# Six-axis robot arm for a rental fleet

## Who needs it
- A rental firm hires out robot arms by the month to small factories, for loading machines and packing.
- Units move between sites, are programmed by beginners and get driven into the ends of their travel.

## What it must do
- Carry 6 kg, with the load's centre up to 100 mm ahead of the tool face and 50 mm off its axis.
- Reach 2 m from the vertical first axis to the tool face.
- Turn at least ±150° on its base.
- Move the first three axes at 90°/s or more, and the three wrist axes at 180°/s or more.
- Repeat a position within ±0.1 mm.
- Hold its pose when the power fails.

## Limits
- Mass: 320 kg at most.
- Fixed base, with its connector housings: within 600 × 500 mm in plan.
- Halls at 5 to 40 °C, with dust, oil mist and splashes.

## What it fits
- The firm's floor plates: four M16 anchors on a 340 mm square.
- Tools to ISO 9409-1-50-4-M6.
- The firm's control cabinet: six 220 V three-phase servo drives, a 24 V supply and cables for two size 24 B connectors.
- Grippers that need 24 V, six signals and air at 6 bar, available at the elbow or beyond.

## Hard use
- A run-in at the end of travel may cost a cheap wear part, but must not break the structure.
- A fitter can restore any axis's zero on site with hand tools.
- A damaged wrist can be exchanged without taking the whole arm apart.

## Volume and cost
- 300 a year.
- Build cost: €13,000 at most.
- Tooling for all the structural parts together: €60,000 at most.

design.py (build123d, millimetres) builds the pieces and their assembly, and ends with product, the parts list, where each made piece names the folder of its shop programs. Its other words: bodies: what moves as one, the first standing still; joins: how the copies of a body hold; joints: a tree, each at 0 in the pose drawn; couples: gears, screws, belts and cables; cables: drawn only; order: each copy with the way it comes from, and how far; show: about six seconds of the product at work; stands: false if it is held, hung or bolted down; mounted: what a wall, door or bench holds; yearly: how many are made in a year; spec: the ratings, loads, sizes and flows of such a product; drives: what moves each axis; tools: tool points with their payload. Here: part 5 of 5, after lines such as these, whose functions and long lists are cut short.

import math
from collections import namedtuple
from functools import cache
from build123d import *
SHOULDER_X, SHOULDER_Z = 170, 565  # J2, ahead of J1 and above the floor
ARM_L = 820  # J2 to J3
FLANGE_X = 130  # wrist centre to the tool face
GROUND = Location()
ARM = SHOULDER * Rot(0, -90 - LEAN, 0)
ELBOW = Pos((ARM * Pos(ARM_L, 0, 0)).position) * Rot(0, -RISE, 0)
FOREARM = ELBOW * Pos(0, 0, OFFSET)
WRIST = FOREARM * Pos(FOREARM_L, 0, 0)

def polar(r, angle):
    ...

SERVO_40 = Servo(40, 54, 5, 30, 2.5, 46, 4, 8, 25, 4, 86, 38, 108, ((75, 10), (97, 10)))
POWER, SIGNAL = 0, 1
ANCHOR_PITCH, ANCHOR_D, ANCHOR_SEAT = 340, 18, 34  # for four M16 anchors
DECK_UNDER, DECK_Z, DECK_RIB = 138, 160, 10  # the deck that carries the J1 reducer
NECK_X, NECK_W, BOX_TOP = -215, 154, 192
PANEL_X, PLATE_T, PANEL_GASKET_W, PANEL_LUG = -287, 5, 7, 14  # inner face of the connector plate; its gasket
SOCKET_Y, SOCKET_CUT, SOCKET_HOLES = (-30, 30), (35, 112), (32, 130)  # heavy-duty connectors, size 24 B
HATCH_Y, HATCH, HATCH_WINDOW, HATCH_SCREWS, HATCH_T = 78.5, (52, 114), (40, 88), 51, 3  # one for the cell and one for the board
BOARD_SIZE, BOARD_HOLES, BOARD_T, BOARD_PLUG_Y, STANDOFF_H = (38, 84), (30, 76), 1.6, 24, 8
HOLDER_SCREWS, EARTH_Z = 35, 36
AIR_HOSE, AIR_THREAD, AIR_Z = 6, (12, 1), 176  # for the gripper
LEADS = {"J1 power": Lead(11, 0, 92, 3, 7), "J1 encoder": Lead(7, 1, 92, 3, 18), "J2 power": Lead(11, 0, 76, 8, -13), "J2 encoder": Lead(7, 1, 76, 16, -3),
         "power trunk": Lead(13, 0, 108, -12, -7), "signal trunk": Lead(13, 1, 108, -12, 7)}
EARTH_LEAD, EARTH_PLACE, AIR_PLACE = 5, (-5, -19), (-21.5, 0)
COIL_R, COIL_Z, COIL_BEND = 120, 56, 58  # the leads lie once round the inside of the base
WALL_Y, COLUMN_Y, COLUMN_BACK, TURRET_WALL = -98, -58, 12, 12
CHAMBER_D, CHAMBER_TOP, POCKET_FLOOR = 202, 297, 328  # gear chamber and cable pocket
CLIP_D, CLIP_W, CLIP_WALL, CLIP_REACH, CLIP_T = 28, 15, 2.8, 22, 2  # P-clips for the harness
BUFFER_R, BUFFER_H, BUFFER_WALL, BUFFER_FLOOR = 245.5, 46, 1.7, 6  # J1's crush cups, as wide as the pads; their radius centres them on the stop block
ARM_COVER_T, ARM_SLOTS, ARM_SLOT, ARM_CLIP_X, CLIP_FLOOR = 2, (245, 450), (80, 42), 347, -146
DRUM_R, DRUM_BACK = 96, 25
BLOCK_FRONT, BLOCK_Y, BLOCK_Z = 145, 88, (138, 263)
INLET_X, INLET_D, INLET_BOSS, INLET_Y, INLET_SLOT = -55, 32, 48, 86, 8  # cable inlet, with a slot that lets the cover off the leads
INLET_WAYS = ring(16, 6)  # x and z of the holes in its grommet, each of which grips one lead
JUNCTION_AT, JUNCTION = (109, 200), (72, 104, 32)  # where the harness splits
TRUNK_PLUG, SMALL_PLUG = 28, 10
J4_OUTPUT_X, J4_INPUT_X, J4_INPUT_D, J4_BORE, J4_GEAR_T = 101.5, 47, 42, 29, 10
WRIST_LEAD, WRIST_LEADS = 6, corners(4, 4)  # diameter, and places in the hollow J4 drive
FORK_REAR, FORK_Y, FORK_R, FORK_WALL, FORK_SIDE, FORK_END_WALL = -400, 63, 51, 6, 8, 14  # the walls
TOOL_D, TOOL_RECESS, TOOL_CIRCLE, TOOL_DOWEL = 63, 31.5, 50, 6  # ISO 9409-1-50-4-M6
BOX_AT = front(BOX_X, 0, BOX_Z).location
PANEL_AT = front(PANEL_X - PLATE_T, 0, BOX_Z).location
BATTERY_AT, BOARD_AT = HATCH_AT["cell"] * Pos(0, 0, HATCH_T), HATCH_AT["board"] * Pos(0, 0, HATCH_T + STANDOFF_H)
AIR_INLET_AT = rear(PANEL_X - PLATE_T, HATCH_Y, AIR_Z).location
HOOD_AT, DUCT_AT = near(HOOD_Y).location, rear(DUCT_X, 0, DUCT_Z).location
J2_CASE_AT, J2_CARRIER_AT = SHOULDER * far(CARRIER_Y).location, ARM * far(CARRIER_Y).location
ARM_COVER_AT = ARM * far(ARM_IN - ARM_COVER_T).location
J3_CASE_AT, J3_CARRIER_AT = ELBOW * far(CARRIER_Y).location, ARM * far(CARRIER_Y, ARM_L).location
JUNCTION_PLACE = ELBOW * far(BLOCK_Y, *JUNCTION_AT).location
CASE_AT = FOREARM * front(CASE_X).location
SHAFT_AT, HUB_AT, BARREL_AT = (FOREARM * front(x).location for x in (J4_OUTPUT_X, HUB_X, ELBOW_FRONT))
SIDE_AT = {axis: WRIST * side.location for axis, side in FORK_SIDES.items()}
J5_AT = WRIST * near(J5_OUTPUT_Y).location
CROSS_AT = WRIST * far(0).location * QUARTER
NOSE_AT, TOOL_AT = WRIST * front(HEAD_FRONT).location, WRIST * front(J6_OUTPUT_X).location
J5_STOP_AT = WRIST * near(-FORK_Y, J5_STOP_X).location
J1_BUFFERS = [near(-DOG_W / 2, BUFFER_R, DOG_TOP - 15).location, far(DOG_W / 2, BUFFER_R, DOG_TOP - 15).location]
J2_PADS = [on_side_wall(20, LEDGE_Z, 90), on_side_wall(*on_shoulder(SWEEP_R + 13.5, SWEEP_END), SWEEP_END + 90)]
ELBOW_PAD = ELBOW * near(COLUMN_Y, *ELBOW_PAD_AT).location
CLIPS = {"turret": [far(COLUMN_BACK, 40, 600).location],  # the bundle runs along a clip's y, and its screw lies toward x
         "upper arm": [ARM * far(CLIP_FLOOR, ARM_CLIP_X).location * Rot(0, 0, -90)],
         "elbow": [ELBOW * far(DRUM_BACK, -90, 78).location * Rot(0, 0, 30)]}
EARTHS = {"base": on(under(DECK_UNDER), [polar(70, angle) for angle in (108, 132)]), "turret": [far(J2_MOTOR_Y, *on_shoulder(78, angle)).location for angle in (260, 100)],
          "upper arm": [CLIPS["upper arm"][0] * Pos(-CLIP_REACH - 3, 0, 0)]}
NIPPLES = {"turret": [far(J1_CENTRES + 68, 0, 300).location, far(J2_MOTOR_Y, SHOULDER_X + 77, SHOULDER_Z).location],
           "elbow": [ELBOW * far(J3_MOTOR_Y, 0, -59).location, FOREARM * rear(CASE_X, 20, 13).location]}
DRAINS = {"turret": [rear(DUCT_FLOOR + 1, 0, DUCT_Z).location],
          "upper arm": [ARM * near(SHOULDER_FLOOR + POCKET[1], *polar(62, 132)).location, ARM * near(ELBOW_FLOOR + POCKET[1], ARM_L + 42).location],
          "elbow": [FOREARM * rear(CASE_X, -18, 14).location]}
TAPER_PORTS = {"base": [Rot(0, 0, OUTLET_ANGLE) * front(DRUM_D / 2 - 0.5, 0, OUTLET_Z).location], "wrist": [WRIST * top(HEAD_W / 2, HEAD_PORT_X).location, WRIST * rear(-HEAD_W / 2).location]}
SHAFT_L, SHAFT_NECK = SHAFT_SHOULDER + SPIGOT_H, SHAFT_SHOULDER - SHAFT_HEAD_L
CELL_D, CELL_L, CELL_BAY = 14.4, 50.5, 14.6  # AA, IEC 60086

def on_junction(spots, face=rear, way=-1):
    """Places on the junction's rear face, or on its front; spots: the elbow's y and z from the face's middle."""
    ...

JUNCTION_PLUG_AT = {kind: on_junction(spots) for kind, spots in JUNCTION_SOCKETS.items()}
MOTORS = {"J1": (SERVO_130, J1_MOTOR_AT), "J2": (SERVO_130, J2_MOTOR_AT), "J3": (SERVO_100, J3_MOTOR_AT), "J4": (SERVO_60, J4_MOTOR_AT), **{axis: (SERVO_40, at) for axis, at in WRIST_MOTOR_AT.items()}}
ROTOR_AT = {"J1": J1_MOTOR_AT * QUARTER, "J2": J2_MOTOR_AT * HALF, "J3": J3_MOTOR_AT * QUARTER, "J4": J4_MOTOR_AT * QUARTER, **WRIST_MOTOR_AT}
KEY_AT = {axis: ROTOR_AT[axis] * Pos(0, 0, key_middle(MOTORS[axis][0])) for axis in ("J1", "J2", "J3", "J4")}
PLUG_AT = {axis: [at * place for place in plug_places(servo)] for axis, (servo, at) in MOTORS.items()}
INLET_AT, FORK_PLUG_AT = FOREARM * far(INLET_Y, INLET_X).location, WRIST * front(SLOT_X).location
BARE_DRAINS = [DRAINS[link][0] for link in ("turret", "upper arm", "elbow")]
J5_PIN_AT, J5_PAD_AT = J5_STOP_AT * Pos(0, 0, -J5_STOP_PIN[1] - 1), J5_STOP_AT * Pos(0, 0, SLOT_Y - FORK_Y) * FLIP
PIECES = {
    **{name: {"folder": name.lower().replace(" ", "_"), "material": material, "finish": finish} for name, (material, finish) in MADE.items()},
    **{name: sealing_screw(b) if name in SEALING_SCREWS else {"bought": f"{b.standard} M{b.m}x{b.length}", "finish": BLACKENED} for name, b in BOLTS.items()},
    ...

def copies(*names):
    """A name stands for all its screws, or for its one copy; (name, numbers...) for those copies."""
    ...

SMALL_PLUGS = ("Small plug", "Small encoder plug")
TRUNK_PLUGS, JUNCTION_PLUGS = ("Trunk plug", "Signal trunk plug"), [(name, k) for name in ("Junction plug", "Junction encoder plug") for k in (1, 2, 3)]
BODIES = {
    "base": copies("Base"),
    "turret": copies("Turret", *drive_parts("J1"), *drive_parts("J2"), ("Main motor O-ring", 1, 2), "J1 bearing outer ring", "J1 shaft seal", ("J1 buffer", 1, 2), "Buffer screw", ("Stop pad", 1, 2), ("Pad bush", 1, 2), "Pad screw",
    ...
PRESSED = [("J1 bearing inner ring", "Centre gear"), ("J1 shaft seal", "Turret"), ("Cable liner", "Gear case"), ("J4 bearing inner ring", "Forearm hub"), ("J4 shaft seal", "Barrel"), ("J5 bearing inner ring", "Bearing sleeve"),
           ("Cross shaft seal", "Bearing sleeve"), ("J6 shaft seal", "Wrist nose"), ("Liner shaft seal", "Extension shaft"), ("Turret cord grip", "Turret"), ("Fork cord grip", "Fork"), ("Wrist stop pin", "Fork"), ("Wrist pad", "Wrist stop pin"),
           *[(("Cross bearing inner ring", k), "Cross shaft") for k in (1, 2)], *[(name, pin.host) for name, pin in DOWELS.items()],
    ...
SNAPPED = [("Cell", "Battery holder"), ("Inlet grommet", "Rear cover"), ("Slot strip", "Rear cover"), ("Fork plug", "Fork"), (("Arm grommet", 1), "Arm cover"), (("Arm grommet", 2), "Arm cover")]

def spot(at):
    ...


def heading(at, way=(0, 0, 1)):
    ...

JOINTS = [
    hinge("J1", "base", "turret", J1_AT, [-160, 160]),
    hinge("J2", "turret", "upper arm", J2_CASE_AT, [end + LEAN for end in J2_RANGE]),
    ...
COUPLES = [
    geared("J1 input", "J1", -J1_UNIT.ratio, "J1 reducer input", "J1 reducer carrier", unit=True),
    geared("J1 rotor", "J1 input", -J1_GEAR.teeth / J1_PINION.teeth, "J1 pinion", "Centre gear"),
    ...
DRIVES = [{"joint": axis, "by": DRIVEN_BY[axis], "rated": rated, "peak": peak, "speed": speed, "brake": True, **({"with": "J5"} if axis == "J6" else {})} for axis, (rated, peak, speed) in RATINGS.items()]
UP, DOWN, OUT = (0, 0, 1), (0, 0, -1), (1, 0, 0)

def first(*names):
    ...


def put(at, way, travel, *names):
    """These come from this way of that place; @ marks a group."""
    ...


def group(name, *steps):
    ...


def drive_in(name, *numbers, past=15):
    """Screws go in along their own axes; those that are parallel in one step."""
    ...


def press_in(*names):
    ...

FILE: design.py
def one_by_one(name, places, travel, start=1):
    return [put(at, UP, travel, (name, k)) for k, at in enumerate(places, start)]


def plug_in(axis, k):
    return [put(at, UP, 15, (name, k)) for name, at in zip(SMALL_PLUGS, PLUG_AT[axis])]


def unit_parts(axis, *parts):
    return first(*[f"{axis} reducer {part}" for part in parts])


def rings(piece, k=1):
    return (f"{piece} bearing inner ring", k), (f"{piece} bearing outer ring", k)


def servo_with(axis, seal, key):
    return [first(f"{axis} motor", f"{axis} motor rotor"), put(ROTOR_AT[axis], DOWN, 60, seal), put(KEY_AT[axis], OUT, 15, key)]


def cycloidal_joint(axis, at, seal, key):
    """Reducer from the arm's side; from the other the motor, which carries the input gear and so comes off with the arm in place."""
    return [*press_in(f"{axis} case dowel"), group(f"{axis} reducer", unit_parts(axis, "case", "carrier"), put(at, UP, 60, f"{axis} case O-ring")), put(at, DOWN, 130, f"@{axis} reducer"), *drive_in(f"{axis} case screw"),
            group(f"{axis} servo", servo_with(axis, seal, key), put(at, DOWN, 50, f"{axis} reducer input"), drive_in(f"{axis} end screw")),
            put(at, UP, 130, f"@{axis} servo"), *drive_in(f"{axis} motor screw"), put(at, DOWN, 20, f"{axis} carrier O-ring")]


def belt_drive(k, axis):
    side = SIDE_AT[axis]
    return [group(f"{axis} servo", first(("Wrist motor", k), ("Wrist motor rotor", k)), put(side, UP, 40, ("Motor plate", k)), drive_in("Wrist motor screw", 2 * k - 1, 2 * k, past=SERVO_40.length),
                  put(side, UP, 30, ("Motor pulley", k)), drive_in("Pulley set screw", k), plug_in(axis, k + 1)),
            put(side, UP, 130, f"@{axis} servo"), put(side, UP, 30, ("Driven pulley", k)), *drive_in("Pulley set screw", k + 2), {"put": [f"{axis} belt-1"], "in_place": "wound"},
            group(f"{axis} tensioner", first(("Tensioner", k)), drive_in("Jack screw", k)), put(side, UP, 40, f"@{axis} tensioner"), *drive_in("Tensioner screw", 2 * k - 1, 2 * k), *drive_in("Motor plate screw", *range(4 * k - 3, 4 * k + 1))]


ORDER = [
    # J1 is built upside down, with the turret in a turning stand: the base is lowered onto the reducer, and screws and tube go in from above.
    first("Turret"), put(GROUND, DOWN, 110, "J1 shaft seal"), *press_in("J1 case dowel"),
    group("J1 reducer", unit_parts("J1", "case", "carrier", "input"), put(GROUND, UP, 80, "J1 case O-ring"),
          group("centre gear", first("Centre gear"), put(GROUND, UP, 20, *rings("J1"))), put(GROUND, UP, 30, "@centre gear"), drive_in("Centre gear screw")),
    put(GROUND, DOWN, 110, "@J1 reducer"), *drive_in("J1 case screw"), put(GROUND, DOWN, 20, "J1 carrier O-ring"),
    group("base", first("Base"), press_in("J1 carrier dowel"), put(GROUND, UP, 50, "Stop block"), drive_in("Stop block screw")), put(GROUND, DOWN, 120, "@base"), *drive_in("J1 carrier screw"),
    group("tube", first("Cable tube"), put(GROUND, UP, 190, "Tube O-ring")), put(GROUND, DOWN, 340, "@tube"), *drive_in("Tube screw"), *drive_in("Earth screw", 1, 2),
    # From here on it stands on its foot.
    *one_by_one("J1 buffer", J1_BUFFERS, 20), *drive_in("Buffer screw", past=BUFFER_H),
    *one_by_one("Stop pad", J2_PADS, 20), *one_by_one("Pad bush", J2_PADS, 20), *drive_in("Pad screw"),
    group("J1 servo", servo_with("J1", ("Main motor O-ring", 1), ("Main motor key", 1)), put(GROUND, DOWN, 60, "J1 pinion"), put(GROUND, DOWN, 20, "End washer"), drive_in("J1 end screw")),
    put(GROUND, UP, 470, "@J1 servo"), *drive_in("J1 motor screw"),
    *cycloidal_joint("J2", J2_CASE_AT, ("Main motor O-ring", 2), ("Main motor key", 2)),
    group("upper arm", first("Upper arm"), press_in("J2 carrier dowel", "J3 carrier dowel")), put(J2_CASE_AT, DOWN, 130, "@upper arm"), *drive_in("Shoulder screw"),
    group("elbow", first("Elbow housing"), press_in("Barrel dowel"), put(BARREL_AT, UP, 30, "Barrel"), drive_in("Barrel screw"),
          group("J4 drive", first("Gear case"), put(CASE_AT, UP, 100, "Cable liner"),
                group("J4 reducer", unit_parts("J4", "housing", "output", "input"), put(CASE_AT, DOWN, 50, "J4 case O-ring"), put(CASE_AT, DOWN, 20, "J4 gear"), drive_in("J4 gear screw")),
                put(CASE_AT, UP, 90, "@J4 reducer"), drive_in("J4 unit screw"), put(CASE_AT, UP, 20, "J4 output O-ring"),
                group("J4 shaft", first("Extension shaft"), put(CASE_AT, DOWN, 20, "Liner shaft seal"), press_in("Hub dowel")), put(CASE_AT, UP, 20, "@J4 shaft"), drive_in("Shaft screw", past=SHAFT_L),
                group("J4 servo", servo_with("J4", "J4 motor O-ring", "J4 motor key"), put(CASE_AT, UP, 30, "J4 pinion"), drive_in("Pinion set screw")),
                put(CASE_AT, DOWN, 40, "@J4 servo"), drive_in("J4 motor screw")),
          put(CASE_AT, DOWN, 400, "@J4 drive"), drive_in("Gear case screw"),
          group("hub", first("Forearm hub"), put(CASE_AT, DOWN, 30, *rings("J4")), press_in("Neck dowel")), put(CASE_AT, UP, 50, "@hub"), drive_in("Hub screw"), put(CASE_AT, UP, 30, "J4 shaft seal"),
          cycloidal_joint("J3", J3_CASE_AT, "J3 motor O-ring", "J3 motor key"), put(ELBOW_PAD, UP, 30, "Elbow pad"), put(ELBOW_PAD, UP, 70, "Stop pin"), drive_in("Elbow pad screw"),
          put(ELBOW_PAD, UP, 30, "Large port plug", ("Port plug", 1, 2), "Small port plug"), drive_in("Saddle screw")),
    put(J3_CASE_AT, UP, 130, "@elbow"), *drive_in("Elbow screw"),
    # Neck and fork go on one after the other, for a straight driver. In service they stay together: the wrist comes off as one, at the neck's flange.
    group("neck", first("Neck"), press_in("Fork dowel")), put(CASE_AT, UP, 20, "@neck"), *drive_in("Neck screw"),
    group("fork", first("Fork"), put(J5_STOP_AT, UP, 40, "Wrist stop pin"), put(J5_PAD_AT, UP, 25, "Wrist pad")), put(CASE_AT, UP, 20, "@fork"), *drive_in("Fork screw"),
    put(CASE_AT, UP, 470, "Fork cord grip"), put(CASE_AT, UP, 200, "Fork plug"),
    group("head", first("Wrist head"), press_in("Head dowel"), one_by_one("Taper plug", TAPER_PORTS["wrist"], 20, 2)),
    # The faces of the head and the J5 reducer's output meet on flange sealant.
    put(CASE_AT, UP, 110, "@head"), {**unit_parts("J5", "housing", "output", "input"), "from": heading(J5_AT), "travel": 40}, *drive_in("J5 unit screw"), *drive_in("Head screw"),
    group("cross shaft", first("Bearing sleeve"), put(CROSS_AT, DOWN, 40, *rings("J5")), put(CROSS_AT, DOWN, 15, "Sleeve O-ring"), put(CROSS_AT, DOWN, 25, "Cross shaft seal"),
          group("bare cross shaft", first("Cross shaft"), put(CROSS_AT, DOWN, 60, *rings("Cross", 2))), put(CROSS_AT, UP, 60, "@bare cross shaft"), put(CROSS_AT, DOWN, 35, *rings("Cross", 1)),
          put(CROSS_AT, DOWN, 30, ("Shim", 1)), put(CROSS_AT, DOWN, 30, ("Mitre gear", 1)), drive_in("Mitre set screw", 1)),
    put(CROSS_AT, UP, 70, "@cross shaft"), *drive_in("Sleeve screw"),
    group("J6 reducer", unit_parts("J6", "housing", "output", "input"), put(TOOL_AT, DOWN, 65, "J6 case O-ring"), put(TOOL_AT, DOWN, 30, ("Shim", 2)), put(TOOL_AT, DOWN, 30, ("Mitre gear", 2)), drive_in("Mitre set screw", 2)),
    put(TOOL_AT, UP, 80, "@J6 reducer"), *drive_in("J6 unit screw"), put(TOOL_AT, UP, 60, "Wrist nose"), *drive_in("Nose screw"), put(TOOL_AT, UP, 20, "J6 shaft seal"),
    group("tool flange", first("Tool flange"), press_in("Tool flange dowel")), put(TOOL_AT, UP, 30, "@tool flange"), *drive_in("Tool flange screw"),
    *belt_drive(1, "J5"), *belt_drive(2, "J6"),
    *one_by_one("Grease nipple", sum(NIPPLES.values(), []), 20), *one_by_one("Drain plug", BARE_DRAINS, 20), *one_by_one("Painted drain plug", DRAINS["upper arm"][1:], 20), *one_by_one("Taper plug", TAPER_PORTS["base"], 20),
    # The harness is drawn in from the base with its plugs on; grips, clips and the arm's cover then close over it.
    put(GROUND, UP, 25, "Turret cord grip"),
    put(BOX_AT, DOWN, 80, "Box gasket"), put(BOX_AT, DOWN, 80, "Connector box"), *drive_in("Box screw"), put(JUNCTION_PLACE, UP, 20, "Harness junction"), *drive_in("Junction screw"),
    *one_by_one("Harness clip", sum(CLIPS.values(), []), 50), *drive_in("Clip screw"), *drive_in("Earth screw", 3, 4, 5),
    group("arm cover", first("Arm cover"), put(ARM_COVER_AT, UP, 15, ("Arm grommet", 1, 2))), put(ARM_COVER_AT, UP, 20, "@arm cover"), *drive_in("Arm cover screw"),
    put(CASE_AT, DOWN, 25, *TRUNK_PLUGS), put(CASE_AT, DOWN, 15, *JUNCTION_PLUGS),
    *[step for k, kind in enumerate(("Power plug", "Encoder plug")) for step in one_by_one(kind, [PLUG_AT[axis][k] for axis in ("J1", "J2", "J3")], 20)], *plug_in("J4", 1),
    group("panel", first("Connector plate"), put(PANEL_AT, DOWN, 30, "Power socket", "Signal socket"), drive_in("Socket screw"), drive_in("Earth stud"), put(PANEL_AT, DOWN, 20, "Earth nut"), put(PANEL_AT, DOWN, 25, "Air inlet"),
          put(PANEL_AT, UP, 20, ("Cord grip post", 1, 2)), put(PANEL_AT, UP, 20, "Base cord grip"), drive_in("Cord grip screw")),
    put(PANEL_AT, DOWN, 20, "Panel gasket"), put(PANEL_AT, DOWN, 70, "@panel"), *drive_in("Panel screw"), put(PANEL_AT, DOWN, 20, ("Hatch gasket", 1, 2)),
    group("board hatch", first("Board hatch"), put(PANEL_AT, UP, 20, ("Standoff", 1, 2, 3, 4)), put(PANEL_AT, UP, 20, "Battery board"), drive_in("Board screw")), put(PANEL_AT, DOWN, 40, "@board hatch"),
    group("cell hatch", first("Cell hatch"), put(PANEL_AT, UP, 20, "Battery holder"), drive_in("Battery screw"), put(PANEL_AT, UP, 25, "Cell")), put(PANEL_AT, DOWN, 40, "@cell hatch"), *drive_in("Hatch screw"),
    put(HOOD_AT, UP, 20, "Access plate"), *drive_in("Access plate screw"), put(DUCT_AT, UP, 10, "Rear plate"), *drive_in("Rear plate screw"),
    put(CASE_AT, DOWN, 160, "Rear cover"), *drive_in("Rear cover screw"), put(INLET_AT, UP, 15, "Slot strip"), put(INLET_AT, UP, 20, "Inlet grommet"),
    *one_by_one("Cover gasket", SIDE_AT.values(), 40), *one_by_one("Fork cover", SIDE_AT.values(), 40), *drive_in("Fork cover screw"),
]


# ---------------------------------------------------------------- cables
def via(body, frame, *points):
    """Corners (x, y, z), or (x, y, z, radius)."""
    return [(body, (frame * Pos(*p[:3])).position, sum(p[3:])) for p in points]


def into(body, plug, d, straight):
    """The last stretch of a lead, into the tail of a plug of this size."""
    return via(body, plug, (0, 0, 2 * d + straight), (0, 0, 2 * d))


def into_motor(body, axis, k, straight):
    return into(body, PLUG_AT[axis][k], MOTORS[axis][0].plugs[k][1], straight)


def beside(route, x, y, bend):
    """The corners of a lead that keeps this place in a bundle, whose route starts upright."""
    place, out = Vector(x, y, 0), []
    for (_, before, _), (body, point, radius), (_, after, _) in zip(route, route[1:], route[2:]):
        a, b = (point - before).normalized(), (after - point).normalized()
        mitre, inward = (a + b).normalized(), b - a * a.dot(b)
        out.append((body, point + place - a * (place.dot(mitre) / a.dot(mitre)), (radius or bend) - place.dot(inward) / max(inward.length, 1e-6)))
        place -= mitre * (2 * place.dot(mitre))
    return out


def cable(d, colour, *stretches):
    """A cable along straights between these corners, bent as widely as they allow, to five diameters or to the bundle that it follows."""
    bodies, points, radii = zip(*sum(stretches, []))
    legs = [b - a for a, b in zip(points, points[1:])]
    ways = [leg.normalized() for leg in legs]
    turns = [0, *[math.tan(math.radians(a.get_angle(b)) / 2) for a, b in zip(ways, ways[1:])], 0]
    wanted = [turn * (radius or 5 * d) for turn, radius in zip(turns, radii)]
    through = [(bodies[0], points[0], ways[0])]
    for k in range(1, len(legs)):
        reach = wanted[k] * min(1, *[0.98 * legs[j].length / max(wanted[j] + wanted[j + 1], 1e-6) for j in (k - 1, k)])
        through += [(bodies[k], points[k] - ways[k - 1] * reach, ways[k - 1])] * (reach > 0.5) + [(bodies[k], points[k] + ways[k] * reach, ways[k])]
    through.append((bodies[-1], points[-1], ways[-1]))
    return {"d": d, "finish": f"{colour} rubber", "through": [[body, [round(v, 2) for v in p], [round(v, 4) for v in way]] for body, p, way in through]}


INSERT_X, WINDOW_X = PANEL_X - PLATE_T + 12, NECK_X - 13  # the backs of the connectors' inserts; just before the base's window
JUNCTION_Y, JUNCTION_FOOT = BLOCK_Y + JUNCTION[2] / 2, JUNCTION_AT[1] - JUNCTION[1] / 2
CLIP_RISE, TRUNK_X, TRUNK_BEND = CLIP_D / 2 + CLIP_WALL + 0.2, LEADS["power trunk"].x, 60

# From the turret's cord grip down the tube and once round the base: 1.25 m of lead take up J1's turn, at 128 degrees a metre.
COIL = via("turret", GROUND, (0, 0, SHOULDER_Z), (0, 0, POCKET_FLOOR + 8)) + via(
    "base", GROUND, (0, 0, DECK_Z), (0, 0, COIL_Z), (-COIL_R, 0, COIL_Z), (-COIL_R, COIL_R, COIL_Z), (COIL_R, COIL_R, COIL_Z, 100), (COIL_R, -COIL_R, COIL_Z, 100), (-COIL_R, -COIL_R, COIL_Z))
# The trunks loop round the shoulder and run inside the upper arm. They leave it 330 mm from J3, beyond the rear cover's sweep, and pass over the J3 motor.
TO_THE_ARM = (via("turret", GROUND, (TRUNK_X, 0, POCKET_FLOOR), (TRUNK_X, 0, 385), (14, 20, 436), (40, COLUMN_BACK + CLIP_RISE, 478)) + via("turret", CLIPS["turret"][0], (0, 0, CLIP_RISE), (0, -55, CLIP_RISE))
              + via("turret", GROUND, (-75, 200, 690), (-135, 200, 795)) + via("upper arm", ARM, (215, 10, 30), (185, -62, 0), (ARM_SLOTS[0] + 28, CLIP_FLOOR + CLIP_RISE, 0)))
TRUNK = (TO_THE_ARM + via("upper arm", ARM, (ARM_SLOTS[1] - 28, CLIP_FLOOR + CLIP_RISE, 0), (ARM_L - 330, -74, 0), (ARM_L - 330, 215, 165), (ARM_L - 170, 215, 165))
         + via("elbow", ELBOW, (-155, 200, -70), (-135, DRUM_BACK + CLIP_RISE, 0)) + via("elbow", CLIPS["elbow"][0], (0, 0, CLIP_RISE), (0, -30, CLIP_RISE)) + via("elbow", ELBOW, (-59, 76, 130), (0, JUNCTION_Y, 175)))


def round_the_base(x, y):
    """Once round the base and up the J1 tube, at this place in it."""
    return beside(COIL, x, y, COIL_BEND)[::-1]


def gathered(y, z):
    """From the window to the start of the coil, at this place in the bundle."""
    return via("base", GROUND, (y - COIL_R, y, z - 14, COIL_BEND + y), (y - COIL_R, y - COIL_R, z - 42, COIL_BEND - y))


def from_connector(name):
    _, socket, z, x, y = LEADS[name]
    return via("base", GROUND, (INSERT_X, SOCKET_Y[socket], z), (WINDOW_X, SOCKET_Y[socket], z)) + gathered(math.copysign(8, SOCKET_Y[socket]), z) + round_the_base(x, y)


def motor_lead(name, turn_z, straight, *corners):
    (axis, kind), lead = name.split(), LEADS[name]
    k = ("power", "encoder").index(kind)
    return cable(lead.d, ("orange", "green")[k], from_connector(name), via("turret", GROUND, (lead.x, lead.y, turn_z), *corners), into_motor("turret", axis, k, straight))


def trunk(name, k, straight):
    return cable(LEADS[name].d, "black", from_connector(name), beside(TRUNK, 0, LEADS[name].y, TRUNK_BEND), into("elbow", *JUNCTION_PLUG_AT[TRUNK_PLUG, k], TRUNK_PLUG, straight))


def through_inlet(axis, k, way, rise, y):
    """From a small plug on the junction through this hole of the grommet, and straight on into the rear cover as far as y."""
    (u, v), plug = INLET_WAYS[way], JUNCTION_PLUG_AT[SMALL_PLUG, k][("J4", "J5", "J6").index(axis)]
    return into("elbow", plug, SMALL_PLUG, 30)[::-1] + via("elbow", FOREARM, (INLET_X + u, JUNCTION_Y + rise, v), (INLET_X + u, y, v))


def service_coil(place, plug):
    """One turn round the fork's axis, which lets a wrist motor be drawn out and unplugged."""
    end = (WRIST.inverse() * plug).position
    start, stop = math.degrees(math.atan2(place[1], place[0])) % 360, math.degrees(math.atan2(end.Z, end.Y)) % 360 + 360
    turn = [(FORK_REAR + 54 + 10 * k, *polar(35, start + (stop - start) * (k + 1) / 6), 24) for k in range(5)]
    return via("forearm", WRIST, (FORK_REAR + 21, *place), (FORK_REAR + 35, *place, 22), *turn, (FORK_REAR + 108, end.Y, end.Z, 20))


def wrist_lead(axis, k, way, place):
    """Through the hollow J4 drive and the fork's cord grip to a wrist motor. It twists over 0.6 m, and is torsion cable for 360 degrees a metre."""
    return cable(WRIST_LEAD, ("orange", "green")[k], through_inlet(axis, k, way, 30, 45), via("elbow", FOREARM, (INLET_X + INLET_WAYS[way][0] + 14, *place), (J4_INPUT_X, *place)),
                 service_coil(place, PLUG_AT[axis][k]), into_motor("forearm", axis, k, 0)[1:])


def onto_earth(body, k, straight):
    return via(body, EARTHS[body][k], (0, 0, 6 + straight), (0, 0, 6))


def cell_lead(colour, x):
    """With a fold that lets the hatch come out."""
    return cable(1.6, colour, via("base", BATTERY_AT, (x, CELL_L / 2 + 3, 8), (x, 40, 8), (x, 40, 26), (x, -30, 26), (x, -30, 46), (x, 56 - x, 46)),
                 via("base", BOARD_AT, (-0.3 * x, 56 - x, 38), (-0.3 * x, BOARD_PLUG_Y, 38 - x), (-0.3 * x, BOARD_PLUG_Y, BOARD_T)))


STUD_X = PANEL_X + 6
# Supply, all from the cabinet, which has the fuses, and whose stop circuit cuts the drives and drops the brakes in two channels:
#   motors    220 V three-phase from six drives: J1, J2 11 A (33 peak), J3 5 A (15), J4 1.6 A (5), J5, J6 1 A (3); power connector, orange leads
#   brakes    24 V, 2.9 A in all, one output an axis; a pair in each motor's orange lead
#   encoders  5 V, 0.6 A in all, and a serial pair each; signal connector, green leads
#   back-up   3.6 V, 0.2 mA from one lithium cell through the battery board; a pair in each green lead
#   gripper   24 V, 1 A and six signals in the signal trunk, and air at 6 bar in the blue hose; both end on the junction's front
#   earth     6 mm2 from the power connector to the stud, the base and the turret, 4 mm2 on to the upper arm, and a core in each orange lead
# The leads of J3 to J6 run in two black trunks as far as the junction, where trunks and wrist leads unplug.
CABLES = [
    motor_lead("J1 power", 378, 52), motor_lead("J1 encoder", 400, 45), motor_lead("J2 power", 368, 32, (75, -10, 385), (112, 50, 425)), motor_lead("J2 encoder", 358, 35, (105, 25, 360), (115, 140, 440)),
    trunk("power trunk", 0, 21), trunk("signal trunk", 1, 66),
    cable(AIR_HOSE, "blue", via("base", AIR_INLET_AT, (0, 0, -18), (0, 0, -54)), via("base", GROUND, (-236, 0, 165), (-238, 0, 119)), gathered(0, 122), round_the_base(*AIR_PLACE),
          beside(TRUNK, AIR_PLACE[0] - TRUNK_X, 0, TRUNK_BEND), into("elbow", *on_junction([(12, -20)]), 0, 71)),
    cable(9, "orange", via("elbow", ELBOW, (JUNCTION_AT[0] - 26, JUNCTION_Y, JUNCTION_FOOT), (JUNCTION_AT[0] - 26, JUNCTION_Y, 108), (-20, 125, 104), (-85, 150, 108)), into_motor("elbow", "J3", 0, 50)),
    cable(7, "green", via("elbow", ELBOW, (JUNCTION_AT[0] - 10, JUNCTION_Y, JUNCTION_FOOT), (JUNCTION_AT[0] - 10, JUNCTION_Y, 96), (0, 145, 94), (-62, 160, 105)), into_motor("elbow", "J3", 1, 34)),
    cable(6, "orange", through_inlet("J4", POWER, 4, 45, 68), into_motor("elbow", "J4", POWER, 22)),
    cable(6, "green", through_inlet("J4", SIGNAL, 3, 40, 62), into_motor("elbow", "J4", SIGNAL, 24)),
    wrist_lead("J5", SIGNAL, 1, WRIST_LEADS[0]), wrist_lead("J5", POWER, 2, WRIST_LEADS[1]), wrist_lead("J6", SIGNAL, 5, WRIST_LEADS[2]), wrist_lead("J6", POWER, 0, WRIST_LEADS[3]),
    cable(EARTH_LEAD, "yellow", via("base", GROUND, (INSERT_X, SOCKET_Y[0], 54), (-259, SOCKET_Y[0], 54), (-259, -HATCH_Y, EARTH_Z + 2.6), (STUD_X, -HATCH_Y, EARTH_Z + 2.6))),
    cable(EARTH_LEAD, "yellow", via("base", GROUND, (STUD_X, -HATCH_Y, EARTH_Z - 2.6), (-250, -HATCH_Y, EARTH_Z - 2.6), (-245, -15, 52), (-175, -15, 54), (-130, -35, 32)), onto_earth("base", 1, 100)),
    cable(EARTH_LEAD, "yellow", onto_earth("base", 0, 35)[::-1], via("base", GROUND, (-15, -145, 92), (25, EARTH_PLACE[1] - COIL_R, 65)), round_the_base(*EARTH_PLACE),
          via("turret", GROUND, (*EARTH_PLACE, 420), (62, -10, 432), (75, 50, 465)), onto_earth("turret", 0, 35)),
    cable(4, "yellow", onto_earth("turret", 1, 40)[::-1], beside(TRUNK, TRUNK_X - AIR_PLACE[0], 0, TRUNK_BEND)[5:len(TO_THE_ARM) - 1], via("upper arm", EARTHS["upper arm"][0], (0, -45, 26)), onto_earth("upper arm", 0, 20)),
    cell_lead("red", 4), cell_lead("black", -4),
    cable(5, "grey", via("base", BOARD_AT, (0, -BOARD_PLUG_Y, BOARD_T), (0, -BOARD_PLUG_Y, 46)), via("base", GROUND, (-238, 58, 140), (-245, SOCKET_Y[1], 145), (INSERT_X, SOCKET_Y[1], 145))),
]

product = {
    "name": "Six-axis long-reach handling robot",
    "yearly": 300,
    "pieces": PIECES,
    "bodies": BODIES,
    "joins": [[*copies(*pair), "press"] for pair in PRESSED] + [[*copies(*pair), "snap"] for pair in SNAPPED],
    "joints": JOINTS,
    "couples": COUPLES,
    "drives": DRIVES,
    "tools": [{"on": "Tool flange-1", "at": spot(WRIST * Pos(FLANGE_X, 0, 0)), "payload_kg": 6}],
    "cables": CABLES,
    "order": ORDER,
    "show": [{"move": {"J1": -35, "J2": 65, "J3": -5, "J5": 47}, "seconds": 1.4}, {"move": {"J2": 35, "J3": -15, "J6": 90}, "seconds": 0.9},
             {"move": {"J1": 135, "J4": 90, "J5": -60, "J6": -180}, "seconds": 1.6}, {"move": {"J2": 60, "J3": 5, "J4": 0, "J5": 42}, "seconds": 0.9},
             {"move": {"J1": 0, "J2": 0, "J3": 0, "J5": 0, "J6": 0}, "seconds": 1.4}],
    "stands": False,
    "mounted": ["Base-1"],
    "spec": {"grams": 275000, "mates": [["Tool flange-1", f"PCD {TOOL_CIRCLE}"], ["Base-1", f"holes {ANCHOR_PITCH}"]]},
}
